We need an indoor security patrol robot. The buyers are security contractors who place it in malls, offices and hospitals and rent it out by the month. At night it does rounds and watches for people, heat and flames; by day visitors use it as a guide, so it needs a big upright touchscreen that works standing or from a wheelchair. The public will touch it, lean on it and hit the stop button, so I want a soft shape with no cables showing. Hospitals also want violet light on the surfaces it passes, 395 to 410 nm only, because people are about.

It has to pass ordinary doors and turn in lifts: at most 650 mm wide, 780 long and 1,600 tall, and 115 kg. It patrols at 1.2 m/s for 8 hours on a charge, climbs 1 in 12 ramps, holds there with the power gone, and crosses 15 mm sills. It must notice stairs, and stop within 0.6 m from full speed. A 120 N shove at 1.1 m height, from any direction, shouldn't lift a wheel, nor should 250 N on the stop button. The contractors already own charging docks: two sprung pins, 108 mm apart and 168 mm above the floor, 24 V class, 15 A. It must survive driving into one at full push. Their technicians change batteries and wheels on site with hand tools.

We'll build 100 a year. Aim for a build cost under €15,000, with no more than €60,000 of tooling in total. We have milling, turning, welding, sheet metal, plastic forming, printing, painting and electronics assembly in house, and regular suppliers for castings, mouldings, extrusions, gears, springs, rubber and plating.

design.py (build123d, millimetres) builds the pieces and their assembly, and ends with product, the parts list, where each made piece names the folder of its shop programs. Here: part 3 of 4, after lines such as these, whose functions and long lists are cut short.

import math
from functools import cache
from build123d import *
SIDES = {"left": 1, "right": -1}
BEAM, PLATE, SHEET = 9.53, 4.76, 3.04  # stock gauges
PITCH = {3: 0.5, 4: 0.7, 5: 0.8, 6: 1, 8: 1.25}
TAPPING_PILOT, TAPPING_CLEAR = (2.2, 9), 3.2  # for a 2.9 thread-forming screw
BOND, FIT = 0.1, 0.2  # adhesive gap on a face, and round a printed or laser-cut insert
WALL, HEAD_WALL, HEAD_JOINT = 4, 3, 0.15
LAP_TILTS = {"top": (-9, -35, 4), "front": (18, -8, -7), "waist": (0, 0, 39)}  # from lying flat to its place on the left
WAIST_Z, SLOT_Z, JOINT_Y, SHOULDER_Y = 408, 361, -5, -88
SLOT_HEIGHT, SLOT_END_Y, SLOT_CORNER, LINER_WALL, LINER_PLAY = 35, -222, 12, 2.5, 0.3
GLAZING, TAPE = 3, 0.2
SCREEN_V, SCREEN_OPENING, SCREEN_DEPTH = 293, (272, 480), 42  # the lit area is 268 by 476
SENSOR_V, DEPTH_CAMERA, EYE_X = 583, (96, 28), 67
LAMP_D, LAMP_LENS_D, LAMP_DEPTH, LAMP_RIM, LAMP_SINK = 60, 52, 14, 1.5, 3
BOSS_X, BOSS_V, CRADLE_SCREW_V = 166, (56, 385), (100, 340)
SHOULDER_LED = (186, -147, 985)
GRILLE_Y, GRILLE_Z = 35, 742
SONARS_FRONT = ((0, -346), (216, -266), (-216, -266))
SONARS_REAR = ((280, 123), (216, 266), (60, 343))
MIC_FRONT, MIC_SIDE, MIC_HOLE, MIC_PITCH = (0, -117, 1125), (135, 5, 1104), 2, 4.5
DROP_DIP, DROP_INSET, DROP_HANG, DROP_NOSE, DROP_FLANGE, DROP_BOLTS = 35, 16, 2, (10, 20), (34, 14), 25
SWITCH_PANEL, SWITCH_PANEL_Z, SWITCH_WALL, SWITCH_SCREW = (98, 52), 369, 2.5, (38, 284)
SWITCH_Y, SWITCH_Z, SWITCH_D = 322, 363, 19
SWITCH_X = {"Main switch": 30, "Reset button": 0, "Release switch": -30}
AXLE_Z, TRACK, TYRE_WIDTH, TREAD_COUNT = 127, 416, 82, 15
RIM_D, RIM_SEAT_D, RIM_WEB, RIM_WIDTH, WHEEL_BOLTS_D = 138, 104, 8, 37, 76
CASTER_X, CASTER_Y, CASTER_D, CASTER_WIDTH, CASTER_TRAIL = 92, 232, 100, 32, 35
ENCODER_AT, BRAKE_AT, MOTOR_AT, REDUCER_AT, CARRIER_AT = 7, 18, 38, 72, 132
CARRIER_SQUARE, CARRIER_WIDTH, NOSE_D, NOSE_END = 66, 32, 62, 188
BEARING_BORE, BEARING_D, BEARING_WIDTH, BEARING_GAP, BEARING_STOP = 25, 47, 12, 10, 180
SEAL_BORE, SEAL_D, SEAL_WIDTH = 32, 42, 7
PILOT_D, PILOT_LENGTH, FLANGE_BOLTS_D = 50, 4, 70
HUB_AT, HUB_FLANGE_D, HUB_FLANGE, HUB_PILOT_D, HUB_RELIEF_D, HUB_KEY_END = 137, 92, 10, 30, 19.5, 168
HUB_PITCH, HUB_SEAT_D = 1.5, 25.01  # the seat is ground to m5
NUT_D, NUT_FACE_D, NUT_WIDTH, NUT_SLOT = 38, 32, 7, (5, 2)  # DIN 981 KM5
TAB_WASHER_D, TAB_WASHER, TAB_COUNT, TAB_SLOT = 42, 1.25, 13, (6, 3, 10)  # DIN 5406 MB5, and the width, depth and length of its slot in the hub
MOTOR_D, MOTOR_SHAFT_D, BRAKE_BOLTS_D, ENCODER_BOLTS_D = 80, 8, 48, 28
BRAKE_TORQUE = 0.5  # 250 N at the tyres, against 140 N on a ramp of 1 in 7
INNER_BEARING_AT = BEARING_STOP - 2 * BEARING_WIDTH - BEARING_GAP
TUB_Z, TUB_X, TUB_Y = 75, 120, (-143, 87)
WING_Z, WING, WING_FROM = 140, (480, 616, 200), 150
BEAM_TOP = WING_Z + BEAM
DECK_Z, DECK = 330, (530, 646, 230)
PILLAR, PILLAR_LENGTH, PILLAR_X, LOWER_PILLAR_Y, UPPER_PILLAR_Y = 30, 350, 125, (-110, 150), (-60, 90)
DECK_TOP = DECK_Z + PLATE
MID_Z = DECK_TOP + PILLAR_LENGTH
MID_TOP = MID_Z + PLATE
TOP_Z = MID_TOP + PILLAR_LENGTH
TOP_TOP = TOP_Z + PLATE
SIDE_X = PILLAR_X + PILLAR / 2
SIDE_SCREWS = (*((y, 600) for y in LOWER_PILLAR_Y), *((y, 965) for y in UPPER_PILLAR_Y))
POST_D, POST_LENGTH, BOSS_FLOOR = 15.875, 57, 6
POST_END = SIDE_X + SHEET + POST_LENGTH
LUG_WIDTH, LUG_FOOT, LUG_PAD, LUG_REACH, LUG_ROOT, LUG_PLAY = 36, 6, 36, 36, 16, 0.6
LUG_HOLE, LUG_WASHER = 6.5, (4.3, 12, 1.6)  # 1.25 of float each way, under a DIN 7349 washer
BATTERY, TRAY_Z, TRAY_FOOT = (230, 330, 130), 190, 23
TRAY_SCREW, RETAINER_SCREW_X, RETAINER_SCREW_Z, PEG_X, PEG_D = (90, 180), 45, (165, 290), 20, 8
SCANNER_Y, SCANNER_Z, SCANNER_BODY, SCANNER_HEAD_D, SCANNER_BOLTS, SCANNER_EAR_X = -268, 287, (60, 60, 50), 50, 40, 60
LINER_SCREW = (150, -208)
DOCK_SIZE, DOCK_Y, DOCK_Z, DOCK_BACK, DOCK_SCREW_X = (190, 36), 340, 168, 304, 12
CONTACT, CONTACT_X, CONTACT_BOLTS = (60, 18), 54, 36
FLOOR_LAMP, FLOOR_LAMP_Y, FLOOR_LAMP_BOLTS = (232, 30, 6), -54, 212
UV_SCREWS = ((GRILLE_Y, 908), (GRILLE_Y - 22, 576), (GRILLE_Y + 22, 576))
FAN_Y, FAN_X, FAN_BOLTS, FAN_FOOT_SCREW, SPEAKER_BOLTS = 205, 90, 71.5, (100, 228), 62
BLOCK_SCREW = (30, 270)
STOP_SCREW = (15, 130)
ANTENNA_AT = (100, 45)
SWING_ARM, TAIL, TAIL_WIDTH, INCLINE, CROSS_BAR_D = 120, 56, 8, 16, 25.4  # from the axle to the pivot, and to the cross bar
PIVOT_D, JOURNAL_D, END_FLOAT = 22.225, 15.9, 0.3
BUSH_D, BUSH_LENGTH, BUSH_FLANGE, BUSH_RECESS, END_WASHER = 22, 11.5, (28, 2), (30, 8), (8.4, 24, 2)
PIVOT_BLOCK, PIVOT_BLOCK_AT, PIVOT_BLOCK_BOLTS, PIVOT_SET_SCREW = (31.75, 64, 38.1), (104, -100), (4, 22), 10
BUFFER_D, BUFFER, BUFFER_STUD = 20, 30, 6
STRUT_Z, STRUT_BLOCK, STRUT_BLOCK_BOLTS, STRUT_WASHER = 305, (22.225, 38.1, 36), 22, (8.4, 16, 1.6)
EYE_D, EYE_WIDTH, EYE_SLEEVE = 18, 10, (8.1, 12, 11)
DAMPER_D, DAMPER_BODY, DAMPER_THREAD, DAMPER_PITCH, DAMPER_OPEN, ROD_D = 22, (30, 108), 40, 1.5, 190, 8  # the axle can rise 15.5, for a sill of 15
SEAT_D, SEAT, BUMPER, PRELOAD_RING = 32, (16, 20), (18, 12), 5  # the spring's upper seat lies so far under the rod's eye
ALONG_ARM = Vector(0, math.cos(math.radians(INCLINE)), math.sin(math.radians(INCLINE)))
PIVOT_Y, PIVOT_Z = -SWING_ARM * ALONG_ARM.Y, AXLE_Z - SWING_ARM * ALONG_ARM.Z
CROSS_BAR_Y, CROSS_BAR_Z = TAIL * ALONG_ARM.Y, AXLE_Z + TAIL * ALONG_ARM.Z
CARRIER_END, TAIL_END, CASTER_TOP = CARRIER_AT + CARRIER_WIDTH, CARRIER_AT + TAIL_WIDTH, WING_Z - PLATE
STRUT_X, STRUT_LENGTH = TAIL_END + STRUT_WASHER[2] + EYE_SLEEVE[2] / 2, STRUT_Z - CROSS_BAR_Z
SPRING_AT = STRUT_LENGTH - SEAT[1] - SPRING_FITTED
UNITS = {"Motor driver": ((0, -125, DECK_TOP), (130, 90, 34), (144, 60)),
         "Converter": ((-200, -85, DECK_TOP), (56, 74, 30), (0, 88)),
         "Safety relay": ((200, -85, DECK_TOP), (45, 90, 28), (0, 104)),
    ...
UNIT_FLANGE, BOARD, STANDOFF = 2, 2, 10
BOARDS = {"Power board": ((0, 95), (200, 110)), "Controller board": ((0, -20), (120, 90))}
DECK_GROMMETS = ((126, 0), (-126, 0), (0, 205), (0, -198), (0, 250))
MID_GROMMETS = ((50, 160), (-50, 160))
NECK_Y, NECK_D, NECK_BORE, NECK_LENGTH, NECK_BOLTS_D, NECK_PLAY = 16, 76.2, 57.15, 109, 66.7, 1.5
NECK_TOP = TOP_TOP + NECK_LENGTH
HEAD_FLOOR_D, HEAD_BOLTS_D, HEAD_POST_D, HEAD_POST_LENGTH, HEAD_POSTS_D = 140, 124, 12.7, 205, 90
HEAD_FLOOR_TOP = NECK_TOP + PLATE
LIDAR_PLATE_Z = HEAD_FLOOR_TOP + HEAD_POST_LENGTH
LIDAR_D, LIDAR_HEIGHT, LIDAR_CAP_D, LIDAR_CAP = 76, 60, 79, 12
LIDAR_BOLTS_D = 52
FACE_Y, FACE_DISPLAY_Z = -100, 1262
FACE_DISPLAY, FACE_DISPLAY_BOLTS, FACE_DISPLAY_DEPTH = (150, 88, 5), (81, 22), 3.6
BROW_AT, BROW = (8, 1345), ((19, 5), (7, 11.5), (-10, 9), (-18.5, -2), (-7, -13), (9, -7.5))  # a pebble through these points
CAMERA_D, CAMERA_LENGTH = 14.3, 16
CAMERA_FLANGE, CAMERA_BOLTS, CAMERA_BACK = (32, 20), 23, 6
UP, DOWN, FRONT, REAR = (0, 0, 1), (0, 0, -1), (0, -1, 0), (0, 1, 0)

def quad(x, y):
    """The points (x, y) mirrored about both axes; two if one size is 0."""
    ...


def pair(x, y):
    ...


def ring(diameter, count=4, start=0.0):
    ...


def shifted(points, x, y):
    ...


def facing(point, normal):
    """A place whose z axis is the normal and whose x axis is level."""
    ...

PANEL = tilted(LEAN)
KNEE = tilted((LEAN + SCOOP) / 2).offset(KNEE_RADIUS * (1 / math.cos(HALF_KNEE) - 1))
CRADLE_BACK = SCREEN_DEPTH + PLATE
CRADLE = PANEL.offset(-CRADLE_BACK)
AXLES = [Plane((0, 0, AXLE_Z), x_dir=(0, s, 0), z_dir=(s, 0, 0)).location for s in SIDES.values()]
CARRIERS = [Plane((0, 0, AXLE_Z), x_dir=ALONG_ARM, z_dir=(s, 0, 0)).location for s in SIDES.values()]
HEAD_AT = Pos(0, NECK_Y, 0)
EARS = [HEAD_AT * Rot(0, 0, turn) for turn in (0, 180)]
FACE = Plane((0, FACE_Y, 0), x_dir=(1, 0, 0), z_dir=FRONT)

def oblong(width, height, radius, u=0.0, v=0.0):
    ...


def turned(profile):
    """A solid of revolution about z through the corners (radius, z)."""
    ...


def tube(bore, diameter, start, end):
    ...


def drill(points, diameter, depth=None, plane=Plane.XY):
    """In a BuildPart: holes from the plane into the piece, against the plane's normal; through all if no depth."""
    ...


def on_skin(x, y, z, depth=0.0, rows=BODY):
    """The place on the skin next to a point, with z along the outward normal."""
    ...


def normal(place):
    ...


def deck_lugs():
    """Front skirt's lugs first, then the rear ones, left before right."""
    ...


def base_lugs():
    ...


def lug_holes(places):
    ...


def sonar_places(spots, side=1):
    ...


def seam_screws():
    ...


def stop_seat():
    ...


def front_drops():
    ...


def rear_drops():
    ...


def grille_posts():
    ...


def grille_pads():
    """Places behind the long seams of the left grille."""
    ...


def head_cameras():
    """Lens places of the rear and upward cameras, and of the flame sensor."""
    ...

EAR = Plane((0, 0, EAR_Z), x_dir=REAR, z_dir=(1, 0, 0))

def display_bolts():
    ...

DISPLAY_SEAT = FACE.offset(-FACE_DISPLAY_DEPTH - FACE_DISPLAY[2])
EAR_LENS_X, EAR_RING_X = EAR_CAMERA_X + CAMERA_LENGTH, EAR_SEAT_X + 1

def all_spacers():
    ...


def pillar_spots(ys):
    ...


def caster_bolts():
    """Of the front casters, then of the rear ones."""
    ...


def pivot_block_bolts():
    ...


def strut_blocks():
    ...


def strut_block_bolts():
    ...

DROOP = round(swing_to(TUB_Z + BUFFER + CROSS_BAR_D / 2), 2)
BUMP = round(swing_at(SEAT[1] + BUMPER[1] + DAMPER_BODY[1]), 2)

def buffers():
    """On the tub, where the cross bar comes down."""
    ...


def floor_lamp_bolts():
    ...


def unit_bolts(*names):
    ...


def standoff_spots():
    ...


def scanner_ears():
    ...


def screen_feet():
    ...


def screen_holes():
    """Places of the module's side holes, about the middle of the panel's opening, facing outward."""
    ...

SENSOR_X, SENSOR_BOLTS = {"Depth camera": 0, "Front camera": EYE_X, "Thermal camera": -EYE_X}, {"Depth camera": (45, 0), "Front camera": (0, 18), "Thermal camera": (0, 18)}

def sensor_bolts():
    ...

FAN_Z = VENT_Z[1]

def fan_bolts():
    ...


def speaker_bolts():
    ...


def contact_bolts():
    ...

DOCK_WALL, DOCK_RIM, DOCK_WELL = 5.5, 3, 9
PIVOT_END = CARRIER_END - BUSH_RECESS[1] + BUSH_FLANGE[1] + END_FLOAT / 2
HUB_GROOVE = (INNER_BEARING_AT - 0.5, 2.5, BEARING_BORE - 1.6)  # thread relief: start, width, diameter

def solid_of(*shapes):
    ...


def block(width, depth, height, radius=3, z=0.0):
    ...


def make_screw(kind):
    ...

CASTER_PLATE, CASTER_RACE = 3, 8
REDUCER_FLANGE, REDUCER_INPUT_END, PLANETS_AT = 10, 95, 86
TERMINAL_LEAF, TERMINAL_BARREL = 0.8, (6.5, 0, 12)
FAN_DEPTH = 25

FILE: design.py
@cache
def make_stop_contacts():
    with BuildPart() as part:
        add(block(28, 28, 30, 3, -30))
        drill([(0, 0)], 22, 14)
    return part.part


SWITCH_THREAD, SWITCH_LENGTH, PANEL_NUT = 12, 30, 3


@cache
def make_panel_switch(keyed):
    with BuildPart() as part:
        add(turned([(0, -SWITCH_LENGTH), (8, -SWITCH_LENGTH), (8, -SWITCH_THREAD), (SWITCH_D / 2, -SWITCH_THREAD), (SWITCH_D / 2, 0), (11, 0), (11, 1.5), (9, 3), (0, 3)]))
        if keyed:
            extrude(Plane.XY.offset(3) * oblong(2, 8, 0.5), -8, mode=Mode.SUBTRACT)
        else:
            add(tube(13, 14, 2, 3), mode=Mode.SUBTRACT)
    return part.part


@cache
def make_panel_nut():
    with BuildPart() as part:
        with BuildSketch():
            RegularPolygon(11, 6, major_radius=False)
            Circle(SWITCH_D / 2, mode=Mode.SUBTRACT)
        extrude(amount=PANEL_NUT)
    return part.part


@cache
def make_antenna():
    return solid_of(turned([(0, -6), (3, -6), (3, 0), (7, 0), (7, 8), (5, 10), (4.5, 44, 3), (0, 44)]))


DISPLAY_FLANGE = 1.5


@cache
def make_face_display():
    (width, height, depth), (x, y) = FACE_DISPLAY, FACE_DISPLAY_BOLTS
    with BuildPart() as part:
        add(block(width, height, depth, 2, -depth))
        add(block(2 * x + 10, 2 * y + 10, DISPLAY_FLANGE, 3, -depth))
        add(block(110, 60, 8, 2, -depth - 8))
        drill(quad(x, y), TAPPING_CLEAR)
    return part.part


@cache
def make_led_module():
    return solid_of(block(22, 14, 3, 2, -3))


# ---------------------------------------------------------------- where each copy stands

def lying(points, z, way=UP):
    return [facing((x, y, z), way) for x, y in points]


def on_axles(*places):
    return [axle * place for axle in AXLES for place in places]


def station(z, turn=0):
    return Pos(0, 0, z) * Rot(0, 0, turn)


def from_inboard(points, z):
    return [carrier * place for carrier in CARRIERS for place in lying(points, z, DOWN)]


def on_sides(points, x, inward=False):
    """Places at (y, z) on both sides, left first, facing outward or inward."""
    return [facing((s * x, y, z), (-s if inward else s, 0, 0)) for s in SIDES.values() for y, z in points]


def behind(points, depth):
    return [PANEL.location * place for place in lying(points, -depth, DOWN)]


def on_pivots(z, way=UP):
    return [carrier * facing((-SWING_ARM, 0, z), way) for carrier in CARRIERS]


def on_struts(*heights):
    """Upright places along each strut from its lower eye, left first."""
    return [Pos(x, y, CROSS_BAR_Z + z) for x, y in pair(STRUT_X, CROSS_BAR_Y) for z in heights]


def on_eyes(x, heights=(CROSS_BAR_Z, STRUT_Z)):
    """Places on the axes of the struts' eyes, facing outward."""
    return on_sides([(CROSS_BAR_Y, z) for z in heights], x)

def on_lugs(z):
    """Places on the feet of the screwed deck lugs, then under those of the base lugs, z clear of them."""
    return lying(lug_holes(deck_lugs()[2:]), DECK_TOP + LUG_FOOT + z), lying(lug_holes(base_lugs()), WING_Z - PLATE - LUG_FOOT - z, DOWN)


def behind_flange(sensors, pitch, depth):
    return [place * seat for place in sensors for seat in lying(pair(pitch / 2, 0), -depth - UNIT_FLANGE, DOWN)]


def casters():
    """Front pair first; the wheels point away from the axle."""
    return [Pos(x, y, 0) * Rot(0, 0, 180 * (y > 0)) for x, y in quad(CASTER_X, CASTER_Y)]


def both_sides(place):
    """A place and its twin on the other side, for pieces that are round or symmetric."""
    p, n = place.position, normal(place)
    return [place, facing((-p.X, p.Y, p.Z), (-n.X, n.Y, n.Z))]


@cache
def places():
    here, flip = [Location()], Rot(180, 0, 0)
    bearings = on_axles(station(BEARING_STOP - BEARING_WIDTH), station(INNER_BEARING_AT))
    bosses = [PANEL.location * Pos(x, v, -SCREEN_DEPTH) for v in BOSS_V for x, _ in pair(BOSS_X, v)]
    rear_camera, up_camera, flame_sensor = head_cameras()
    waist = [Pos(0, 0, SLOT_Z), Pos(0, 0, SLOT_Z) * Rot(0, 180, 0)]
    lidar_z, screen = LIDAR_PLATE_Z + PLATE, PANEL.location * Pos(0, SCREEN_V, 0)
    rear_sonars = sonar_places(SONARS_REAR)
    table = {name: here for name in ("Front shell", "Front skirt", "Left skirt", "Right skirt", "Left shell", "Right shell", "Left grille", "Right grille", "Left upper mount", "Left lower mount",
                                     "Right upper mount", "Right lower mount", "Black panel", "Left shoulder light", "Right shoulder light", "Slot liner", "Seam block", "Base plate", "Battery tray",
                                     "Left side plate", "Right side plate", "Fan bracket", "Stop bracket", "Charging block", "Switch panel", "Rear lap")}
    table |= {f"{side.title()} {name} lap": [Rot(x, s * y, s * z)] for side, s in SIDES.items() for name, (x, y, z) in LAP_TILTS.items()}
    table |= {name: AXLES for name in ("Hub", "Key", "Reducer output", "Reducer input", "Motor rotor", "Brake disc", "Encoder disc")}
    table |= {name: CARRIERS for name in ("Wheel carrier", "Reducer housing", "Motor stator", "Brake", "Encoder")}
    table |= {name: [HEAD_AT] for name in ("Head shell", "Head back", "Head collar", "Camera mount", "Display mount")}
    table |= {name: [Pos(*at) * Rot(0, 180 * (at[2] == TOP_Z), 0)] for name, (at, _, _) in UNITS.items()}
    table |= {name: [Pos(*at, DECK_TOP + STANDOFF)] for name, (at, _) in BOARDS.items()}
    table |= {name: [PANEL.location * Pos(x, SENSOR_V, 0)] for name, x in SENSOR_X.items()}
    table |= {name: [facing((x, SWITCH_Y, SWITCH_Z), REAR)] for name, x in SWITCH_X.items()}
    return table | {
        "Lamp cup": [KNEE.location], "Lamp lens": [KNEE.location * Pos(0, 0, LAMP_RIM - LAMP_SINK - GLAZING)], "Waist light": waist, "Waist strip": waist,
        "LED module": [KNEE.location * Pos(0, 0, 5 - LAMP_DEPTH + BOND), HEAD_AT * FACE.location * Pos(*BROW_AT, -GLAZING - BOND),
                       *both_sides(on_skin(*SHOULDER_LED, WALL + 3.4))],
        "Grille pad": [both_sides(p)[k] for k in (0, 1) for p in grille_pads()], "Caster beam": [station(WING_Z, 180), station(WING_Z)],
        "Ring terminal": [facing((x, DOCK_Y, DOCK_Z), FRONT) for x in (CONTACT_X, -CONTACT_X)],
        "Deck lug": deck_lugs(), "Base lug": base_lugs(), "Lug washer": sum(on_lugs(0), []), "Shell boss": bosses,
        "Insert": [*[b * flip for b in bosses], *[s * Pos(0, 0, -WALL - 0.4) for s in seam_screws()], *[HEAD_AT * p for p in lying(ring(HEAD_BOLTS_D), HEAD_FLOOR_TOP, DOWN)]],
        "Sonar": [*sonar_places(SONARS_FRONT), *[both_sides(p)[k] for k in (0, 1) for p in rear_sonars]],
        "Microphone": [on_skin(*MIC_FRONT, WALL + BOND), *both_sides(on_skin(*MIC_SIDE, WALL + BOND))],
        "Ear seat": EARS, "Visor": [HEAD_AT * FACE.location], "Brow lens": [HEAD_AT * FACE.location * Pos(*BROW_AT, 0)], "Ear disc": EARS, "Ear diffuser": EARS,
        "Face display": [HEAD_AT * FACE.location * Pos(0, FACE_DISPLAY_Z, -FACE_DISPLAY_DEPTH)],
        "Ear LED ring": [ear * EAR.location * station(EAR_RING_X - 2 - BOND) for ear in EARS],
        "Head camera": [*[ear * EAR.location * station(EAR_LENS_X) for ear in EARS], HEAD_AT * rear_camera, HEAD_AT * up_camera], "Flame sensor": [HEAD_AT * flame_sensor],
        "Neck": [HEAD_AT * station(TOP_TOP)], "Head floor": [HEAD_AT * station(NECK_TOP)], "Lidar plate": [HEAD_AT * station(LIDAR_PLATE_Z)],
        "Head post": [HEAD_AT * p for p in lying(ring(HEAD_POSTS_D, 4, 45), HEAD_FLOOR_TOP)],
        "Lidar": [HEAD_AT * station(lidar_z)], "Lidar cap": [HEAD_AT * station(lidar_z + LIDAR_HEIGHT)],
        "Deck": [station(DECK_Z)], "Mid deck": [station(MID_Z)], "Top plate": [station(TOP_Z)], "Deck spacer": lying(all_spacers(), BEAM_TOP),
        "Pillar": lying(pillar_spots(LOWER_PILLAR_Y), DECK_TOP) + lying(pillar_spots(UPPER_PILLAR_Y), MID_TOP),
        "Slot nut": on_sides(SIDE_SCREWS, SIDE_X - 2.2), "Cover post": on_sides(grille_posts(), SIDE_X + SHEET), "Cradle": [CRADLE.location],
        "Battery": [station(TRAY_Z)], "Battery retainer": [Rot(0, 0, 180), Location()], "Scanner bracket": [Pos(0, SCANNER_Y, 0)], "Scanner": [Pos(0, SCANNER_Y, SCANNER_Z)],
        "Contact": [facing((x, DOCK_Y, DOCK_Z), REAR) for x in (CONTACT_X, -CONTACT_X)], "Panel nut": [facing((x, SWITCH_Y - SWITCH_WALL, SWITCH_Z), FRONT) for x in SWITCH_X.values()],
        "Standoff": lying(standoff_spots(), DECK_TOP),
        "Grommet": lying(DECK_GROMMETS, DECK_Z) + lying(MID_GROMMETS, MID_Z) + lying([(0, NECK_Y)], TOP_Z) + lying([(0, NECK_Y)], NECK_TOP),
        "Touchscreen": [screen], "Screen bracket": [screen, screen * Rot(0, 0, 180)], "UV lamp": on_sides([(GRILLE_Y, GRILLE_Z)], SIDE_X + SHEET),
        "Floor lamp": [Pos(0, FLOOR_LAMP_Y, TUB_Z - PLATE)], "Drop sensor": front_drops() + rear_drops(),
        "Fan": [facing((x, FAN_Y, FAN_Z), FRONT) for x in (FAN_X, -FAN_X)], "Speaker": [facing((0, FAN_Y, FAN_Z), FRONT)],
        "Stop button": [stop_seat()], "Stop contacts": [stop_seat() * station(-SHEET)], "Antenna": lying(pair(*ANTENNA_AT), TOP_TOP),
        "Bush": [p for twins in zip(on_pivots(CARRIER_AT, DOWN), on_pivots(CARRIER_END - BUSH_RECESS[1])) for p in twins],
        "Pivot shaft": [Pos(0, PIVOT_Y, PIVOT_Z) * Rot(0, 90, 0)], "Pivot block": lying(pair(*PIVOT_BLOCK_AT), TUB_Z), "End washer": on_pivots(PIVOT_END),
        "Cross bar": [Pos(-CARRIER_AT, CROSS_BAR_Y, CROSS_BAR_Z) * Rot(0, 90, 0)], "Buffer": lying(buffers(), TUB_Z), "Strut block": lying(strut_blocks(), DECK_Z),
        "Damper body": on_struts(0), "Damper rod": on_struts(STRUT_LENGTH), "Damper bumper": on_struts(STRUT_LENGTH - SEAT[1] - BUMPER[1]), "Spring": on_struts(SPRING_AT),
        "Preload ring": on_struts(SPRING_AT - PRELOAD_RING, SPRING_AT - 2 * PRELOAD_RING), "Eye sleeve": on_eyes(STRUT_X - EYE_SLEEVE[2] / 2),
        "Strut washer": [p for twins in zip(on_eyes(TAIL_END), on_eyes(STRUT_X + EYE_SLEEVE[2] / 2)) for p in twins],
        "Bearing inner ring": bearings, "Bearing outer ring": bearings, "Shaft seal": on_axles(station(NOSE_END - SEAL_WIDTH)),
        "Tab washer": on_axles(station(INNER_BEARING_AT - TAB_WASHER)), "Lock nut": on_axles(station(INNER_BEARING_AT - TAB_WASHER - NUT_WIDTH)),
        "Inner spacer": on_axles(station(INNER_BEARING_AT + BEARING_WIDTH)),
        "Outer spacer": on_axles(station(INNER_BEARING_AT + BEARING_WIDTH), station(INNER_BEARING_AT - BEARING_GAP)),
        "Rim half": on_axles(station(TRACK / 2, 30) * flip, station(TRACK / 2, 30)), "Tyre": on_axles(station(TRACK / 2)),
        "Caster plate": casters(), "Caster fork": casters(), "Caster wheel": [c * Pos(0, -CASTER_TRAIL, CASTER_D / 2) * Rot(0, 90, 0) for c in casters()],
    }


@cache
def fixings():
    """Each set of screws: its kind and the places of its heads. Those in metal have a nylon locking patch, which isn't drawn"""
    def in_head(points, z, way=UP):
        return [HEAD_AT * p for p in lying(points, z, way)]
    end, eye_screw = BATTERY[1] / 2 + SHEET, STRUT_X + EYE_SLEEVE[2] / 2 + STRUT_WASHER[2]
    retainer = [p for z in RETAINER_SCREW_Z for p in pair(RETAINER_SCREW_X, z)]
    return {
        "casters": ("ISO7380 M6x16", lying(caster_bolts(), CASTER_TOP - CASTER_PLATE, DOWN)),
        "columns": ("ISO7380 M8x30", lying(all_spacers(), WING_Z - PLATE, DOWN)),
        "pivot blocks": ("ISO7380 M8x20", lying(pivot_block_bolts(), TUB_Z - PLATE, DOWN)),
        "pivot shaft": (f"ISO4026 M6x{PIVOT_SET_SCREW}", lying(pair(PIVOT_BLOCK_AT[0], PIVOT_Y), PIVOT_Z + PIVOT_D / 2 + PIVOT_SET_SCREW)),
        "pivot ends": ("ISO7380 M8x20", on_pivots(PIVOT_END + END_WASHER[2])),
        "lower eyes": ("ISO7380 M8x40", on_eyes(eye_screw, [CROSS_BAR_Z])),
        "upper eyes": ("ISO7380 M8x30", on_eyes(eye_screw, [STRUT_Z])),
        "strut blocks": ("ISO7380 M6x16", lying(strut_block_bolts(), DECK_TOP)),
        "deck": ("ISO7380 M8x20", lying(all_spacers(), DECK_TOP)),
        "lower pillars": ("ISO7380 M8x20", lying(pillar_spots(LOWER_PILLAR_Y), DECK_Z, DOWN)),
        "mid deck": ("ISO7380 M8x20", lying(pillar_spots(LOWER_PILLAR_Y), MID_TOP)),
        "upper pillars": ("ISO7380 M8x20", lying(pillar_spots(UPPER_PILLAR_Y), MID_Z, DOWN)),
        "top plate": ("ISO7380 M8x20", lying(pillar_spots(UPPER_PILLAR_Y), TOP_TOP)),
        "wheels": ("ISO4762 M8x25", on_axles(*lying(ring(WHEEL_BOLTS_D, 4, 30), TRACK / 2 + RIM_WEB))),
        "reducers": ("ISO4762 M5x20", from_inboard(ring(FLANGE_BOLTS_D, 4, 45), CARRIER_AT - REDUCER_FLANGE)),
        "motors": ("ISO4762 M4x45", from_inboard(ring(FLANGE_BOLTS_D), MOTOR_AT)),
        "brakes": ("ISO4762 M3x25", from_inboard(ring(BRAKE_BOLTS_D, 2, 45), BRAKE_AT)),
        "encoders": ("ISO4762 M3x16", from_inboard(ring(ENCODER_BOLTS_D, 2, 135), ENCODER_AT)),
        "tray": ("ISO7380 M4x10", lying(quad(*TRAY_SCREW), WING_Z + PLATE)),
        "front retainer": ("ISO7380 M4x8", [facing((x, -end, z), FRONT) for x, z in retainer[:2]]),
        "rear retainer": ("ISO7380 M4x8", [facing((x, end, z), REAR) for x, z in retainer]),
        "charging block": ("ISO7380 M4x10", [facing((x, DOCK_BACK + DOCK_WALL, z), REAR) for x, z in pair(DOCK_SCREW_X, DOCK_Z)]),
        "contacts": ("ISO7380 M4x10", [facing((x, DOCK_Y - DOCK_WALL, z), FRONT) for x, z in contact_bolts()]),
        "terminals": ("ISO7380 M4x5", [p * station(TERMINAL_LEAF) for p in places()["Ring terminal"]]),
        "floor lamp": ("ISO7380 M4x10", lying(floor_lamp_bolts(), TUB_Z - PLATE - FLOOR_LAMP[2], DOWN)),
        "front drop sensors": ("TAPPING 2.9x9.5", behind_flange(front_drops(), DROP_BOLTS, DROP_NOSE[1])),
        "rear drop sensors": ("TAPPING 2.9x9.5", behind_flange(rear_drops(), DROP_BOLTS, DROP_NOSE[1])),
        "ear cameras": ("TAPPING 2.9x9.5", behind_flange(places()["Head camera"][:2], CAMERA_BOLTS, CAMERA_LENGTH)),
        "head sensors": ("TAPPING 2.9x9.5", behind_flange(places()["Head camera"][2:] + places()["Flame sensor"], CAMERA_BOLTS, CAMERA_LENGTH)),
        "face display": ("TAPPING 2.9x9.5", [HEAD_AT * DISPLAY_SEAT.location * Pos(x, z, DISPLAY_FLANGE) for x, z in display_bolts()]),
        "switch panel": ("ISO7380 M4x12", lying(pair(*SWITCH_SCREW), DECK_TOP + LUG_FOOT)),
        "scanner": ("ISO4762 M3x8", lying(shifted(quad(SCANNER_BOLTS / 2, SCANNER_BOLTS / 2), 0, SCANNER_Y), SCANNER_Z - SHEET, DOWN)),
        "scanner bracket": ("ISO7380 M4x8", lying(scanner_ears(), DECK_Z - SHEET, DOWN)),
        "deck units": ("ISO7380 M4x8", lying(unit_bolts("Motor driver", "Converter", "Safety relay"), DECK_TOP + UNIT_FLANGE)),
        "computers": ("ISO7380 M4x8", lying(unit_bolts("Navigation computer", "Vision computer", "Ethernet switch"), MID_TOP + UNIT_FLANGE)),
        "hub": ("ISO7380 M4x8", lying(unit_bolts("USB hub"), TOP_Z - UNIT_FLANGE, DOWN)),
        "boards": ("ISO7380 M3x6", lying(standoff_spots(), DECK_TOP + STANDOFF + BOARD)),
        "fans": ("ISO4762 M4x30", [facing((x, FAN_Y - FAN_DEPTH, z), FRONT) for x, z in fan_bolts()]),
        "speaker": ("ISO7380 M3x6", [facing((x, FAN_Y - UNIT_FLANGE, z), FRONT) for x, z in speaker_bolts()]),
        "fan bracket": ("ISO7380 M4x10", lying(pair(*FAN_FOOT_SCREW), MID_TOP + PLATE)),
        "seam block": ("ISO7380 M4x12", lying(pair(*BLOCK_SCREW), MID_TOP + 6)),
        "stop bracket": ("ISO7380 M4x8", lying(pair(*STOP_SCREW), TOP_TOP + SHEET)),
        "neck foot": ("ISO4762 M5x12", in_head(ring(NECK_BOLTS_D), TOP_Z, DOWN)),
        "head floor": ("ISO4762 M5x12", in_head(ring(NECK_BOLTS_D), HEAD_FLOOR_TOP)),
        "head posts": ("ISO7380 M4x12", in_head(ring(HEAD_POSTS_D, 4, 45), NECK_TOP, DOWN)),
        "lidar plate": ("ISO7380 M4x12", in_head(ring(HEAD_POSTS_D, 4, 45), LIDAR_PLATE_Z + PLATE)),
        "lidar": ("ISO7380 M4x12", in_head(ring(LIDAR_BOLTS_D), LIDAR_PLATE_Z, DOWN)),
        "head shell": ("ISO7380 M4x12", in_head(ring(HEAD_BOLTS_D), NECK_TOP, DOWN)),
        "deck lugs": ("ISO7380 M4x12", on_lugs(LUG_WASHER[2])[0]),
        "base lugs": ("ISO7380 M4x12", on_lugs(LUG_WASHER[2])[1]),
        "liner": ("ISO7380 M4x16", lying(pair(*LINER_SCREW), SLOT_Z - SLOT_HEIGHT / 2 + LINER_WALL)),
        "posts": ("ISO4762 M5x12", on_sides(grille_posts(), SIDE_X, inward=True)),
        "side plates": ("ISO7380 M5x10", on_sides(SIDE_SCREWS, SIDE_X + SHEET)),
        "screen": ("ISO7380 M3x6", [places()["Touchscreen"][0] * p * station(SHEET) for p in screen_holes()]),
        "screen brackets": ("ISO7380 M4x8", behind(screen_feet(), CRADLE_BACK)),
        "sensors": ("ISO4762 M3x10", behind(sensor_bolts(), CRADLE_BACK)),
        "cradle": ("ISO7380 M4x8", behind([p for v in CRADLE_SCREW_V for p in pair(BOSS_X, v)], CRADLE_BACK + SHEET)),
        "front shell": ("ISO7380 M4x12", behind([p for v in BOSS_V for p in pair(BOSS_X, v)], CRADLE_BACK)),
        "lamps": ("ISO7380 M3x6", on_sides(UV_SCREWS, SIDE_X + SHEET + UNIT_FLANGE)),
        "side shells": ("ISO4762 M4x12", on_sides(grille_posts(), POST_END + BOSS_FLOOR)),
        "rear seam": ("ISO10642 M4x12", [p * station(-0.12) for p in seam_screws()]),
    }


def copies(name, piece):
    return [place * piece for place in places()[name]]


def screws(kind, piece=None):
    return [place * (piece or make_screw(kind)) for k, seats in fixings().values() if k == kind for place in seats]


# ---------------------------------------------------------------- names and steps for the product's description

HEADS = {"ISO4762": "Cap screw", "ISO7380": "Button screw", "ISO10642": "Countersunk screw", "ISO4026": "Set screw", "TAPPING": "Tapping screw"}


def screw_name(kind):
    standard, size = kind.split()
    return f"{HEADS[standard]} {size}"


def named(name, *numbers):
    """Copies of a piece by number, or all of them."""
    return [f"{name}-{k}" for k in numbers or range(1, len(places()[name]) + 1)]


def of_side(name, k):
    """The left (0) or right (1) half of a piece's copies."""
    names = named(name)
    return names[k * len(names) // 2:(k + 1) * len(names) // 2]


def screw_set(group, side=None):
    """(copy, place) for one set of screws, or for its left or right half."""
    kind, seats = fixings()[group]
    groups = list(fixings())
    before = sum(len(fixings()[g][1]) for g in groups[:groups.index(group)] if fixings()[g][0] == kind)
    found = [(f"{screw_name(kind)}-{before + k + 1}", seat) for k, seat in enumerate(seats)]
    return found if side is None else found[side * len(found) // 2:(side + 1) * len(found) // 2]


def listed(vector, digits=4):
    return [round(v, digits) + 0.0 for v in vector]


def put(names, way=None, travel=None):
    step = {"put": [names] if isinstance(names, str) else names}
    return step | ({"from": listed(way), "travel": travel} if way else {})


def put_along(name, numbers, sign, travel):
    """One step a copy, each along its own z axis."""
    return [put(f"{name}-{k}", normal(places()[name][k - 1]) * sign, travel) for k in numbers]


def drive_in(group, side=None, well=0):
    """Steps that drive a set of screws, one step for each direction."""
    ways = {}
    for name, seat in screw_set(group, side):
        ways.setdefault(tuple(listed(normal(seat))), []).append(name)
    return [put(names, way, float(fixings()[group][0].split("x")[1]) + 2 + well) for way, names in ways.items()]


def bench(name, steps):
    return {"group": name, "steps": steps}


def drive_steps(side):
    k, out = list(SIDES).index(side), Vector(SIDES[side], 0, 0)

    def mine(*names, pick=0):
        return [of_side(name, k)[pick] for name in names]
    return [bench(f"{side} reducer", [put(mine("Reducer housing", "Reducer output", "Reducer input")), put(mine("Key"), (0, SIDES[side], 0), 8)]),
            bench(f"{side} drive", [
                put(mine("Wheel carrier")), put(mine("Bush"), -out, 15), put(mine("Bush", pick=1), out, 22), put(mine("Shaft seal"), out, 10),
                put(mine("Bearing inner ring", "Bearing outer ring"), -out, 52), put(mine("Inner spacer", "Outer spacer"), -out, 40),
                put(mine("Bearing inner ring", "Bearing outer ring", pick=1), -out, 30), put(mine("Hub"), out, 55), put(mine("Tab washer"), -out, 18), put(mine("Lock nut"), -out, 16),
                put(mine("Outer spacer", pick=1), -out, 16), put(f"@{side} reducer", -out, 40), *drive_in("reducers", k),
                put(mine("Motor stator", "Motor rotor"), -out, 25), *drive_in("motors", k), put(mine("Brake", "Brake disc"), -out, 32), *drive_in("brakes", k),
                put(mine("Encoder", "Encoder disc"), -out, 12), *drive_in("encoders", k)]),
            put(f"@{side} drive", out, 250), put(mine("End washer"), out, 10), *drive_in("pivot ends", k)]


def strut_steps(side):
    """The spring goes on over the lower eye, and the two rings are jammed against each other under it. One screw holds the lower eye, the carrier and the cross bar."""
    k, out = list(SIDES).index(side), Vector(SIDES[side], 0, 0)
    washers, rings = of_side("Strut washer", k), of_side("Preload ring", k)
    return [bench(f"{side} strut", [put([c for name in ("Damper body", "Damper rod", "Damper bumper", "Eye sleeve") for c in of_side(name, k)]), put(of_side("Spring", k), DOWN, 160),
                                    put(rings[0], DOWN, 70), put(rings[1], DOWN, 70), put(washers[2], -out, 5), put(of_side("Strut block", k), -out, 10), put(washers[3], out, 5), *drive_in("upper eyes", k)]),
            put(washers[0], out, 30), put(f"@{side} strut", out, 40), put(washers[1], out, 15), *drive_in("lower eyes", k)]


def wheel_steps(side):
    k, out = list(SIDES).index(side), Vector(SIDES[side], 0, 0)
    inner, outer = of_side("Rim half", k)
    return [put(inner, out, 50), put(of_side("Tyre", k), out, 55), put(outer, out, 45), *drive_in("wheels", k)]


def ear_steps(side):
    k, out = list(SIDES).index(side) + 1, Vector(SIDES[side], 0, 0)
    return bench(f"{side} ear", [put(f"Ear disc-{k}"), put(f"Ear diffuser-{k}", -out, 20), put(f"Ear LED ring-{k}", -out, 6), put(f"Head camera-{k}", -out, 20), *drive_in("ear cameras", k - 1)])


def rear_skirt_steps(side):
    k, out, hand = list(SIDES).index(side), Vector(SIDES[side], 0, 0), side.title()
    diagonal = (out + Vector(REAR)).normalized()
    return [bench(f"{side} waist light", [put(f"Waist light-{k + 1}"), put(f"Waist strip-{k + 1}", UP, 15)]),
            bench(f"{side} skirt", [put(f"{hand} skirt-1"), put(f"@{side} waist light", diagonal, 40), put(f"{hand} waist lap-1", -diagonal, 20), *put_along("Sonar", range(7 + 6 * k, 13 + 6 * k), -1, 8)]),
            put(f"@{side} skirt", diagonal, 320)]


def side_shell_steps(side):
    k, out, hand = list(SIDES).index(side), Vector(SIDES[side], 0, 0), side.title()
    return [bench(f"{side} shell", [put(f"{hand} shell-1"), put([f"{hand} upper mount-1", f"{hand} lower mount-1"], -out, 40), put(f"{hand} grille-1", out, 20),
                                    *put_along("Grille pad", range(1 + 4 * k, 5 + 4 * k), -1, 10), *put_along("Microphone", [2 + k], -1, 10), *[put("Rear lap-1", FRONT, 20)] * (side == "left")]),
            put(f"@{side} shell", out, 320), *drive_in("side shells", k, well=80), *drive_in("rear seam", k)]


def order():
    """The lugs are screwed to the frame first and the skirts bonded to them in place, so the adhesive takes up what the forming leaves.
    For service the side shells come off first: they bare boards, computers and fans, and the screws of skirts, front shell and head.
    With the rear skirts and the rear retainer off, the battery slides out rearward by its handle. With the robot on blocks and the skirts off,
    wheel, lower strut screw and end washer free a drive, which slides sideways off the pivot shaft. Casters unscrew from below."""
    forward = PANEL.z_dir
    return [
        put("Base plate-1"), put(named("Buffer"), UP, 10), put(named("Caster beam"), UP, 60), put(named("Deck spacer"), UP, 20), *drive_in("columns"),
        *[put([f"Caster {part}-{k}" for part in ("plate", "fork", "wheel")], DOWN, 20) for k in range(1, 5)], *drive_in("casters"),
        put("Floor lamp-1", DOWN, 15), *drive_in("floor lamp"),
        bench("pivot", [put("Pivot shaft-1"), *[put(f"Pivot block-{k}", (s, 0, 0), 70) for k, s in enumerate(SIDES.values(), 1)], *drive_in("pivot shaft")]),
        put("@pivot", UP, 80), *drive_in("pivot blocks"),
        *drive_steps("left"), put("Cross bar-1", UP, 60), *strut_steps("left"), *drive_steps("right"), *strut_steps("right"), *wheel_steps("left"), *wheel_steps("right"),
        put("Battery tray-1", UP, 200), *drive_in("tray"), put("Battery retainer-1", FRONT, 30), *drive_in("front retainer"),
        put("Battery-1", REAR, 480), put("Battery retainer-2", REAR, 30), *drive_in("rear retainer"),
        bench("charging block", [put("Charging block-1"), put(named("Contact"), REAR, 10), *drive_in("contacts", well=30),
                                 put(named("Ring terminal"), FRONT, 50), *drive_in("terminals", well=40)]),
        put("@charging block", REAR, 30), *drive_in("charging block", well=30),
        bench("scanner", [put("Scanner bracket-1"), put("Scanner-1", UP, 50), *drive_in("scanner")]),
        bench("deck", [put("Deck-1"), put(named("Grommet", 1, 2, 3, 4, 5), UP, 8), put("@scanner", DOWN, 50), *drive_in("scanner bracket"),
                       put(["Motor driver-1", "Converter-1", "Safety relay-1", *named("Standoff")], UP, 10), *drive_in("deck units"), put(["Power board-1", "Controller board-1"], UP, 10), *drive_in("boards"),
                       put(named("Pillar", 1, 2, 3, 4), UP, 10), *drive_in("lower pillars"), put(named("Slot nut", 1, 2, 5, 6), UP, 100)]),
        put("@deck", UP, 60), *drive_in("deck"), *drive_in("strut blocks"),
        bench("switch panel", [put("Switch panel-1"), put([f"{name}-1" for name in SWITCH_X], REAR, 55), put(named("Panel nut"), FRONT, 30),
                               *put_along("Drop sensor", (3, 4), -1, 22), *drive_in("rear drop sensors")]),
        put("@switch panel", UP, 20), *drive_in("switch panel"),
        *[put(f"{name}-{k}", Plane(place).x_dir, 35) for name in ("Deck lug", "Base lug") for k, place in enumerate(places()[name], 1)],
        put(named("Lug washer")[:6], UP, 5), *drive_in("deck lugs"), put(named("Lug washer")[6:], DOWN, 5), *drive_in("base lugs"),
        bench("front skirt", [put("Front skirt-1"), *put_along("Sonar", range(1, 7), -1, 8)]), put("@front skirt", FRONT, 350), *rear_skirt_steps("left"), *rear_skirt_steps("right"),
        bench("liner", [put("Slot liner-1"), *put_along("Drop sensor", (1, 2), -1, 22), *drive_in("front drop sensors")]), put("@liner", UP, 45), *drive_in("liner"),
        bench("fans", [put("Fan bracket-1"), put([*named("Fan"), "Speaker-1"], FRONT, 10), *drive_in("fans"), *drive_in("speaker")]),
        bench("mid deck", [put("Mid deck-1"), put(named("Grommet", 6, 7), UP, 8), put(["Navigation computer-1", "Vision computer-1", "Ethernet switch-1"], UP, 10), *drive_in("computers"),
                           put("Seam block-1", UP, 10), *put_along("Insert", (5, 6), 1, 10), *drive_in("seam block"),
                           put(named("Pillar", 5, 6, 7, 8), UP, 10), *drive_in("upper pillars"), put(named("Slot nut", 3, 4, 7, 8), UP, 90)]),
        put("@mid deck", UP, 20), *drive_in("mid deck"), put("@fans", UP, 40), *drive_in("fan bracket"),
        bench("top plate", [put("Top plate-1"), put("Grommet-8", UP, 8), put("USB hub-1", DOWN, 10), put([*named("Antenna"), "Stop bracket-1"], UP, 10), *drive_in("hub"), *drive_in("stop bracket"),
                            put("Stop contacts-1", (1, 0, 0), 45), *put_along("Stop button", [1], 1, 15)]),
        put("@top plate", UP, 20), *drive_in("top plate"),
        ear_steps("left"), ear_steps("right"),
        bench("face", [put("Visor-1"), put("Brow lens-1", FRONT, 6), put("LED module-2", REAR, 10)]),
        bench("collar", [put("Head collar-1"), put(named("Insert", 7, 8, 9, 10), DOWN, 10)]),
        bench("head back", [put("Head back-1"), put("Camera mount-1", (0, -0.8, -0.6), 30), *put_along("Head camera", (3, 4), -1, 20), *put_along("Flame sensor", [1], -1, 20), *drive_in("head sensors")]),
        bench("head shell", [put("Head shell-1"), put("Display mount-1", REAR, 30), put("@collar", REAR, 100), put(named("Ear seat"), REAR, 70), put("@head back", REAR, 100),
                             put("@left ear", (1, 0, 0), 30), put("@right ear", (-1, 0, 0), 30), put("Face display-1", FRONT, 25), *drive_in("face display"), put("@face", FRONT, 20)]),
        bench("lidar", [put("Lidar plate-1"), put(["Lidar-1", "Lidar cap-1"], UP, 10), *drive_in("lidar")]),
        bench("head", [put("Head floor-1"), put("Grommet-9", UP, 8), put(named("Head post"), UP, 10), *drive_in("head posts"), put("Neck-1", DOWN, 10), *drive_in("head floor"),
                       put("@lidar", UP, 10), *drive_in("lidar plate"), put("@head shell", UP, 300), *drive_in("head shell")]),
        put("@head", UP, 20), *drive_in("neck foot"),
        *[step for k, (side, s) in enumerate(SIDES.items()) for step in (
            bench(f"{side} side plate", [put(f"{side.title()} side plate-1"), put(of_side("Cover post", k), (s, 0, 0), 10), *drive_in("posts", k)]),
            put(f"@{side} side plate", (s, 0, 0), 30), *drive_in("side plates", k))],
        bench("module", [put("Touchscreen-1"), put(named("Screen bracket"), -forward, 20), *drive_in("screen")]),
        bench("screen", [put("Cradle-1"), put("@module", forward, 10), *drive_in("screen brackets"), put([f"{name}-1" for name in SENSOR_X], forward, 10), *drive_in("sensors")]),
        *[bench(f"boss {k}", [put(f"Shell boss-{k}"), *put_along("Insert", [k], 1, 10)]) for k in range(1, 5)],
        bench("front shell", [put("Front shell-1"), *[put(f"@boss {k}", REAR, 30) for k in range(1, 5)], put("Left shoulder light-1", (-1, 0, 0), 30), put("Right shoulder light-1", (1, 0, 0), 30),
                              *put_along("LED module", (3, 4), -1, 10), *put_along("Microphone", [1], -1, 10), put("@screen", REAR, 200), *drive_in("front shell"),
                              *[put(f"{side.title()} {name} lap-1", way, 30) for side, s in SIDES.items() for name, way in (("top", DOWN), ("front", (-s, 0, 0)))]]),
        {"put": ["@front shell"], "path": [[0, 0, 20], [0, -350, 0]]}, *drive_in("cradle"),
        bench("lamp", [put("Lamp cup-1"), put("LED module-1", KNEE.z_dir, 18), put("Lamp lens-1", KNEE.z_dir, 9)]),
        put("Black panel-1", forward, 20), put("@lamp", KNEE.z_dir, 22),
        *[put(f"UV lamp-{k + 1}", (s, 0, 0), 70) for k, s in enumerate(SIDES.values())], *drive_in("lamps"),
        *side_shell_steps("left"), *side_shell_steps("right"),
    ]

def joins():
    def each(first, second, how):
        return [[a, b, how] for a, b in zip(first, second, strict=True)]

    def twice(name):
        return [n for n in named(name) for _ in range(2)]
    skirts = ["Front skirt-1", "Left skirt-1", "Right skirt-1"]
    found = [*each(named("Deck lug"), [skirts[0]] * 4 + skirts[1:] * 2, "glue"), *each(named("Base lug"), [skirts[0]] * 2 + skirts[1:], "glue"),
             *each(named("Sonar"), [skirts[0]] * 6 + [skirts[1]] * 6 + [skirts[2]] * 6, "glue"), *each(named("Waist light"), skirts[1:], "glue"),
             *each(named("Waist strip"), named("Waist light"), "glue"), *each(named("Shell boss"), ["Front shell-1"] * 4, "glue"),
             *each(named("Insert"), named("Shell boss") + ["Seam block-1"] * 2 + ["Head collar-1"] * 4, "press"),  # knurled, and melted in with a hot tip
             ["Rear lap-1", "Left shell-1", "glue"],
             *each(named("Microphone"), ["Front shell-1", "Left shell-1", "Right shell-1"], "glue"),
             *each(named("LED module"), ["Lamp cup-1", "Brow lens-1", "Left shoulder light-1", "Right shoulder light-1"], "glue"),
             *each(["Black panel-1", "Lamp cup-1", "Lamp lens-1"], ["Front shell-1", "Black panel-1", "Lamp cup-1"], "glue"),  # the panel lies on acrylic tape
             *each(["Head back-1", "Display mount-1", "Camera mount-1"], ["Head shell-1", "Head shell-1", "Head back-1"], "glue"),
             *[[name, half, "glue"] for name in ("Head collar-1", *named("Ear seat")) for half in ("Head shell-1", "Head back-1")],
             *each(["Visor-1", "Brow lens-1", *named("Ear disc")], ["Head shell-1", "Visor-1", *named("Ear seat")], "glue"),  # visor and ears lie on stretch-release tape
             *each(named("Ear diffuser"), named("Ear disc"), "glue"), *each(named("Ear LED ring"), named("Ear diffuser"), "glue"),
             *each(named("Bush"), twice("Wheel carrier"), "press"),
             *each(named("Shaft seal"), named("Wheel carrier"), "press"), *each(named("Bearing outer ring"), twice("Wheel carrier"), "press"),  # H8 and N7 bores, drawn at nominal size
             *each(named("Bearing inner ring"), twice("Hub"), "press"), *each(named("Key"), named("Reducer output"), "press"),
             *each(named("Reducer input"), named("Motor rotor"), "press")]  # a D bore that slides on the shaft's flat
    for hand in ("Left", "Right"):
        found += [[f"{hand} {end} mount-1", f"{hand} {cover}-1", "glue"] for end in ("upper", "lower") for cover in ("shell", "grille")]
        found += [[pad, f"{hand} {cover}-1", "glue"] for pad in of_side("Grille pad", hand == "Right") for cover in ("shell", "grille")]
        found += [[f"{hand} shoulder light-1", "Front shell-1", "glue"], [f"{hand} waist lap-1", f"{hand} skirt-1", "glue"]]
        found += [[f"{hand} {name} lap-1", "Front shell-1", "glue"] for name in ("top", "front")]
    return found


def bodies():
    found = {"frame": ["Base plate-1"], "axle": named("Cross bar")}
    for k, side in enumerate(SIDES):
        def gather(pieces, sets=()):
            return [c for name in pieces for c in of_side(name, k)] + [c for group in sets for c, _ in screw_set(group, k)]
        found["axle"] += gather(("Wheel carrier", "Bush", "Shaft seal", "Bearing outer ring", "Outer spacer", "Reducer housing", "Motor stator", "Brake", "Encoder"),
                                ("reducers", "motors", "brakes", "encoders", "lower eyes")) + of_side("Eye sleeve", k)[:1] + of_side("Strut washer", k)[:2]
        found[f"{side} wheel"] = gather(("Hub", "Bearing inner ring", "Inner spacer", "Tab washer", "Lock nut", "Key", "Reducer output", "Rim half", "Tyre"), ("wheels",))
        found[f"{side} rotor"] = gather(("Motor rotor", "Reducer input", "Brake disc", "Encoder disc"))
        found[f"{side} damper"], found[f"{side} rod"] = gather(("Damper body", "Preload ring", "Spring")), gather(("Damper rod", "Damper bumper"))
    for k, corner in enumerate(CORNERS):
        found[f"{corner} fork"], found[f"{corner} caster wheel"] = [f"Caster fork-{k + 1}"], [f"Caster wheel-{k + 1}"]
    return found


CORNERS = ("front left", "front right", "rear left", "rear right")


def strut_pose(swing):
    """A strut's turn on its lower eye, and its stretch, when the axle has swung so far."""
    eye = Vector(0, PIVOT_Y, PIVOT_Z) + (ALONG_ARM * (SWING_ARM + TAIL)).rotate(Axis.X, swing)
    strut = Vector(0, CROSS_BAR_Y, STRUT_Z) - eye
    return math.degrees(math.atan2(-strut.Y, strut.Z)) - swing, strut.length - STRUT_LENGTH


def joints():
    turn, stroke = (listed(ends, 2) for ends in zip(strut_pose(BUMP), strut_pose(DROOP)))
    found = [{"name": "suspension", "type": "hinge", "on": "frame", "moves": "axle", "at": listed((0, PIVOT_Y, PIVOT_Z)), "axis": [1, 0, 0], "range": [DROOP, BUMP]}]
    for (side, s), eye in zip(SIDES.items(), on_struts(0)):
        found += [{"name": f"{side} wheel", "type": "hinge", "on": "axle", "moves": f"{side} wheel", "at": [s * TRACK / 2, 0, AXLE_Z], "axis": [1, 0, 0]},
                  {"name": f"{side} rotor", "type": "hinge", "on": "axle", "moves": f"{side} rotor", "at": [s * (MOTOR_AT + REDUCER_AT) / 2, 0, AXLE_Z], "axis": [1, 0, 0]},
                  {"name": f"{side} eye", "type": "hinge", "on": "axle", "moves": f"{side} damper", "at": listed(eye.position), "axis": [1, 0, 0], "range": turn},
                  {"name": f"{side} strut", "type": "slide", "on": f"{side} damper", "moves": f"{side} rod", "at": listed((eye * station(DAMPER_BODY[1])).position), "axis": [0, 0, 1], "range": stroke}]
    for corner, swivel, wheel in zip(CORNERS, casters(), places()["Caster wheel"]):
        found += [{"name": f"{corner} swivel", "type": "hinge", "on": "frame", "moves": f"{corner} fork", "at": listed((swivel * station(CASTER_TOP - CASTER_PLATE)).position), "axis": [0, 0, 1]},
                  {"name": f"{corner} caster", "type": "hinge", "on": f"{corner} fork", "moves": f"{corner} caster wheel", "at": listed(wheel.position), "axis": [1, 0, 0]}]
    return found


def thread(size, start, end, male=False, pitch=None):
    return {"male": male, "d": size, "pitch": pitch or PITCH[size], "from": listed(start), "to": listed(end)}


def threads(size, points, z, depth, male=False, pitch=None):
    """Threads that run from the height z by depth along z."""
    return [thread(size, (x, y, z), (x, y, z + depth), male, pitch) for x, y in points]


def made(material, finish, *names):
    return {name: {"folder": name.lower().replace(" ", "_"), "material": material, "finish": finish} for name in names}


def bought(name, finish, grams, material="aluminium", tapped=None):
    return {"bought": name, "finish": finish, "material": material, "grams": grams} | ({"threads": tapped} if tapped else {})


def pieces():
    white, black, cyan, dark = "#e9e8e4 paint", "black plastic", "#62f5f0 plastic", "#3a3c3f paint"
    reducer, motor = "planetary reducer, 60 frame, 32:1, 44 N m", "brushless motor 24 V 100 W 3000 rpm with Hall sensors"
    brake, encoder = f"spring-applied brake 24 V 8 W {BRAKE_TORQUE} N m", "incremental encoder 1024 lines 5 V"
    damper = f"oil damper {DAMPER_OPEN} between eyes, 56 stroke, 1 N s/mm, with threaded body, spring seat, bump rubber and eye sleeves"
    caster, lidar, stop = "swivel caster 100 x 32, double ball race, 150 kg", "3D lidar 360 degrees 50 m with inertial unit, PoE 24 V 14 W", "emergency stop 22 mm, twist release, two NC contacts 24 V 2 A"
    centre, leg = [(0, 0)], BATTERY[1] / 2
    battery_threads = [thread(4, (x, leg, z), (x, leg - 10, z)) for x, z in pair(RETAINER_SCREW_X, RETAINER_SCREW_Z[1] - TRAY_Z)]

    def switch(label):
        return bought(label, "steel", 35, "steel", threads(SWITCH_D, centre, 0, -SWITCH_THREAD, True, 1))

    def sensor(name, label, finish, grams):
        u, v = SENSOR_BOLTS[name]
        return bought(label, finish, grams, tapped=threads(3, quad(u / 2, v / 2), -SCREEN_DEPTH, 8))
    return {
        **made("ABS", white, "Front shell", "Front skirt", "Left skirt", "Right skirt", "Left shell", "Right shell", "Head shell", "Head back"),
        **made("PA12", "white plastic", "Head collar", "Ear seat", "Camera mount", "Display mount"), **made("PA12", white, "Ear disc"), **made("ASA", white, "Left grille", "Right grille"), **made("ABS", black, "Deck lug"),
        **made("resin", cyan, "Ear diffuser", "Left shoulder light", "Right shoulder light"),
        **made("PA12", black, "Left upper mount", "Left lower mount", "Right upper mount", "Right lower mount", "Base lug", "Slot liner", "Seam block", "Charging block", "Switch panel"),
        **made("PA12", "#8a8a88 plastic", "Lamp cup", "Rear lap", *[f"{side.title()} {name} lap" for side in SIDES for name in LAP_TILTS]),
        **made("acrylic", "#0b0b0c plastic", "Black panel"), **made("acrylic", "#2b2c2e plastic", "Visor"), **made("acrylic", "white plastic", "Lamp lens", "Brow lens"),
        **made("acrylic", cyan, "Waist light"), **made("ABS", "white plastic", "Shell boss", "Grille pad"), **made("acetal (POM)", "white plastic", "Bush"),
        **made("mild steel S235", dark, "Base plate", "Deck", "Cradle", "Battery tray", "Battery retainer", "Scanner bracket", "Stop bracket", "Caster beam"),
        **made("aluminium 5052-H32", "aluminium", "Mid deck", "Top plate", "Left side plate", "Right side plate", "Fan bracket", "Screen bracket", "Head floor", "Lidar plate"),
        **made("aluminium 6061-T6", "aluminium", "Deck spacer", "Cover post", "Head post", "Pivot block", "Strut block", "Rim half", "Neck"), **made("aluminium 6061-T6", "black anodised", "Wheel carrier", "Cross bar"),
        **made("aluminium 6063-T6", "aluminium", "Pillar"), **made("spring steel", "zinc steel", "Spring"),
        **made("steel C45", "zinc steel", "Inner spacer", "Outer spacer", "Pivot shaft"), **made("brass C260", "nickel", "Contact"), **made("FR4", "green", "Power board", "Controller board"),
        "Hub": made("steel C45", "zinc steel", "Hub")["Hub"] | {"threads": threads(BEARING_BORE, centre, HUB_AT, HUB_GROOVE[0] - HUB_AT, True, HUB_PITCH)},
        **{screw_name(kind): {"bought": kind} for kind, _ in fixings().values()}, "Cap screw M8x25": {"bought": fixings()["wheels"][0], "finish": "zinc steel"},
        "Strut washer": {"bought": "ISO7089 M8"}, "Ring terminal": bought("ring terminal M4, 2.5 mm2, bent 90 degrees", "steel", 1, "copper"),
        "Insert": {"bought": "INSERT M4x8"}, "Bearing inner ring": {"bought": "BEARING 6005"}, "Bearing outer ring": {"bought": "BEARING 6005"},
        "Main switch": switch("key switch 19 mm, one pole, 24 V 2 A"), "Release switch": switch("key switch 19 mm, one NO and one NC contact, 24 V 2 A"),
        "Reset button": switch("push button 19 mm, one NO contact, 24 V 2 A"), "Panel nut": bought("panel nut M19 x 1", "steel", 3, "brass", threads(SWITCH_D, centre, 0, PANEL_NUT, pitch=1)),
        "Lug washer": bought("thick washer DIN 7349 M4", "zinc steel", 1, "steel"), "End washer": bought("large washer ISO 7093 M8", "zinc steel", 6, "steel"),
        "Damper body": bought(damper, "black anodised", 95, tapped=threads(DAMPER_D, centre, DAMPER_BODY[0], DAMPER_THREAD, True, DAMPER_PITCH)),
        "Damper rod": bought(damper, "steel", 65, "steel"), "Damper bumper": bought(damper, "black rubber", 3, "rubber"), "Eye sleeve": bought(damper, "steel", 5, "steel"),
        "Preload ring": bought("damper's spring collar M22 x 1.5", "black anodised", 5, tapped=threads(DAMPER_D, centre, 0, PRELOAD_RING, pitch=DAMPER_PITCH)),
        "Slot nut": bought("T-slot nut M5 with sprung ball, slot 8", "zinc steel", 9, "steel", threads(5, centre, 1.5, -7.1)),
        "Standoff": bought("hex standoff M3 x 10, male-female", "brass", 2, "brass", threads(3, centre, 0, -5, True) + threads(3, centre, STANDOFF, -7)),
        "Grommet": bought("rubber grommet 32 x 26", "black rubber", 4, "rubber"),
        "Buffer": bought("rubber buffer 20 x 30 with M6 stud", "black rubber", 16, "rubber", threads(6, centre, 0, -BUFFER_STUD, True)),
        "Shaft seal": bought("radial lip seal 32 x 42 x 7 NBR", "black rubber", 9, "rubber NBR"),
        "Lock nut": bought("shaft nut DIN 981 KM5, M25 x 1.5", "steel", 28, "steel", threads(BEARING_BORE, centre, 0, NUT_WIDTH, pitch=HUB_PITCH)),
        "Tab washer": bought("tab washer DIN 5406 MB5", "steel", 6, "steel"),
        "Key": bought("parallel key DIN 6885 A 5 x 5 x 25", "steel", 5, "steel"), "Tyre": bought("foam-filled block-tread tyre 254 x 82", "#262626 rubber", 1900, "rubber"),
        "Reducer housing": bought(reducer, "steel", 720, "steel", threads(4, ring(FLANGE_BOLTS_D), REDUCER_AT, 12)), "Reducer output": bought(reducer, "steel", 340, "steel"),
        "Reducer input": bought(reducer, "steel", 40, "steel"),
        "Motor stator": bought(motor, "black paint", 620, tapped=threads(3, ring(BRAKE_BOLTS_D, 2, 45), MOTOR_AT, 7)), "Motor rotor": bought(motor, "steel", 210, "steel"),
        "Brake": bought(brake, "zinc steel", 300, "steel", threads(3, ring(ENCODER_BOLTS_D, 2, 135), BRAKE_AT, 7)), "Brake disc": bought(brake, "steel", 20, "steel"),
        "Encoder": bought(encoder, black, 14, "PC"), "Encoder disc": bought(encoder, "steel", 3),
        "Caster plate": bought(caster, "#8e9092 paint", 230, "steel"),
        "Caster fork": bought(caster, "#8e9092 plastic", 230, "PA6"), "Caster wheel": bought(caster, "#77797b rubber", 240, "TPU"),
        "Battery": bought("LiFePO4 battery 25.6 V 70 Ah with protection board, thermistor, 40 A fuse, CAN charge gauge, reverse-blocking 15 A charge port with charger sensing, "
                          "remote switch input and a fused 2 A reserve output", "#2456a6 paint", 16000, tapped=battery_threads),
        "Safety relay": bought("two-channel safety relay 24 V 2 W, monitored manual reset, three force-guided 6 A contacts", "#e0b400 plastic", 190, "PA6"),
        "Motor driver": bought("two-channel brushless servo driver 24 V, 15 A peak a channel, CAN, two-channel safe torque off input", "black paint", 450),
        "Converter": bought("DC-DC converter 24 V to 12 V 120 W with four fused outlets", "aluminium", 260), "Navigation computer": bought("fanless industrial computer 24 V 45 W with Wi-Fi", "#4a4d52 paint", 1900),
        "Vision computer": bought("embedded vision computer 12 V 25 W", "black paint", 620), "Ethernet switch": bought("5-port Ethernet switch with PoE, 24 V 3 W", "#33507a paint", 240),
        "USB hub": bought("8-port USB 3 hub 12 V 2 W", "black paint", 110), "Antenna": bought("Wi-Fi and Bluetooth stud antenna", black, 12, "ABS", threads(6, centre, 0, -6, True)),
        "Fan": bought("fan 80 x 25, 12 V 2 W", black, 85, "PBT-GF30"), "Speaker": bought("USB speaker 5 V 4 W", black, 210, "ABS"),
        "Stop button": bought(stop, "#e8601c plastic", 30, "PA6", threads(22, centre, -2, -10, True, 1)), "Stop contacts": bought(stop, black, 30, "PA6", threads(22, centre, 0, -14, pitch=1)),
        "Touchscreen": bought("21.5 inch LCD module 292 x 496 with bonded touch glass and its video board, 12 V 22 W", "#45464a plastic", 3300,
                              tapped=[thread(3, p.position, (p * station(-5)).position) for p in screen_holes()]),
        "Face display": bought("6.5 inch display module, USB 5 V 3 W", "#2f86d6 plastic", 150, "glass"),
        "Lidar": bought(lidar, "#06182e plastic", 380, tapped=threads(4, ring(LIDAR_BOLTS_D), 0, 10)), "Lidar cap": bought(lidar, "aluminium", 70),
        "Scanner": bought("2D lidar 270 degrees, PoE 24 V 4 W", black, 250, "PC", threads(3, quad(SCANNER_BOLTS / 2, SCANNER_BOLTS / 2), 0, 8)),
        "Depth camera": sensor("Depth camera", "stereo depth camera, USB 5 V 3 W", "#1d1247 plastic", 110), "Front camera": sensor("Front camera", "camera, USB 5 V 1 W", "#303134 plastic", 30),
        "Thermal camera": sensor("Thermal camera", "thermal camera, USB 5 V 1 W", "#303134 plastic", 30), "Head camera": bought("barrel camera, USB 5 V 1 W", "#10131f plastic", 12, "ABS"),
        "Flame sensor": bought("infrared flame sensor 5 V 0.1 W", black, 10, "ABS"), "Sonar": bought("ultrasonic sensor head 17 mm, 5 V 0.1 W, one-wire 3.3 V signal", "#2c2c2c plastic", 10, "ABS"),
        "Drop sensor": bought("time-of-flight drop sensor, 8 x 8 zones over 45 degrees, 2 m, 5 V 0.3 W, 3.3 V signal", black, 10, "ABS"), "Microphone": bought("MEMS microphone module, USB 5 V 0.1 W", black, 3, "ABS"),
        "UV lamp": bought("violet UV-A LED panel, 395 to 410 nm only, with diffuser and heat sink, 24 V 15 W", "#8b7cf5 plastic", 1100), "Floor lamp": bought("violet UV-A LED bar, 395 to 410 nm only, 24 V 6 W", "#4a4470 plastic", 110),
        "Waist strip": bought("addressable RGB LED strip 5 V 1.5 W", "white plastic", 20, "PET"), "Ear LED ring": bought("addressable RGB LED ring 5 V 0.7 W", "white plastic", 8, "FR4"),
        "LED module": bought("addressable RGB LED module 5 V 0.3 W", "white plastic", 2, "FR4"),
    }


# ---------------------------------------------------------------- cables
# Each lead ends in a keyed plug, is tied at every grommet, and has an in-line plug where it passes to a cover; plugs and ties aren't drawn

BEND, LOOM_PITCH = 4, 8  # radius in diameters; spacing in a grommet
LEFT_WAY, RIGHT_WAY, REAR_WAY, FRONT_WAY, TAIL_WAY = DECK_GROMMETS
LOW_LOOM, MID_LOOM, TOP_LOOM = 385, 790, 975


def lead(d, *corners, finish="black rubber", carried=0):
    """A cable along straight runs, with rounded corners; its first corners may ride on the axle."""
    points = [Vector(c) for c in corners]
    ways = [(b - a).normalized() for a, b in zip(points, points[1:])]
    through = [(0, points[0], ways[0])]
    for k, (corner, before, after) in enumerate(zip(points[1:], ways, ways[1:]), 1):
        leg = BEND * d * math.tan(math.radians(before.get_angle(after)) / 2)
        through += [(k, corner - before * leg, before), (k, corner + after * leg, after)]
    through.append((len(points), points[-1], ways[-1]))
    return {"d": d, "finish": finish, "through": [["axle" if k < carried else "frame", listed(point, 1), listed(way, 3)] for k, point, way in through]}


def on(name, number, x=0.0, y=0.0, z=0.0):
    """A point of a copy, from its own coordinates."""
    return (places()[name][number - 1] * Pos(x, y, z)).position
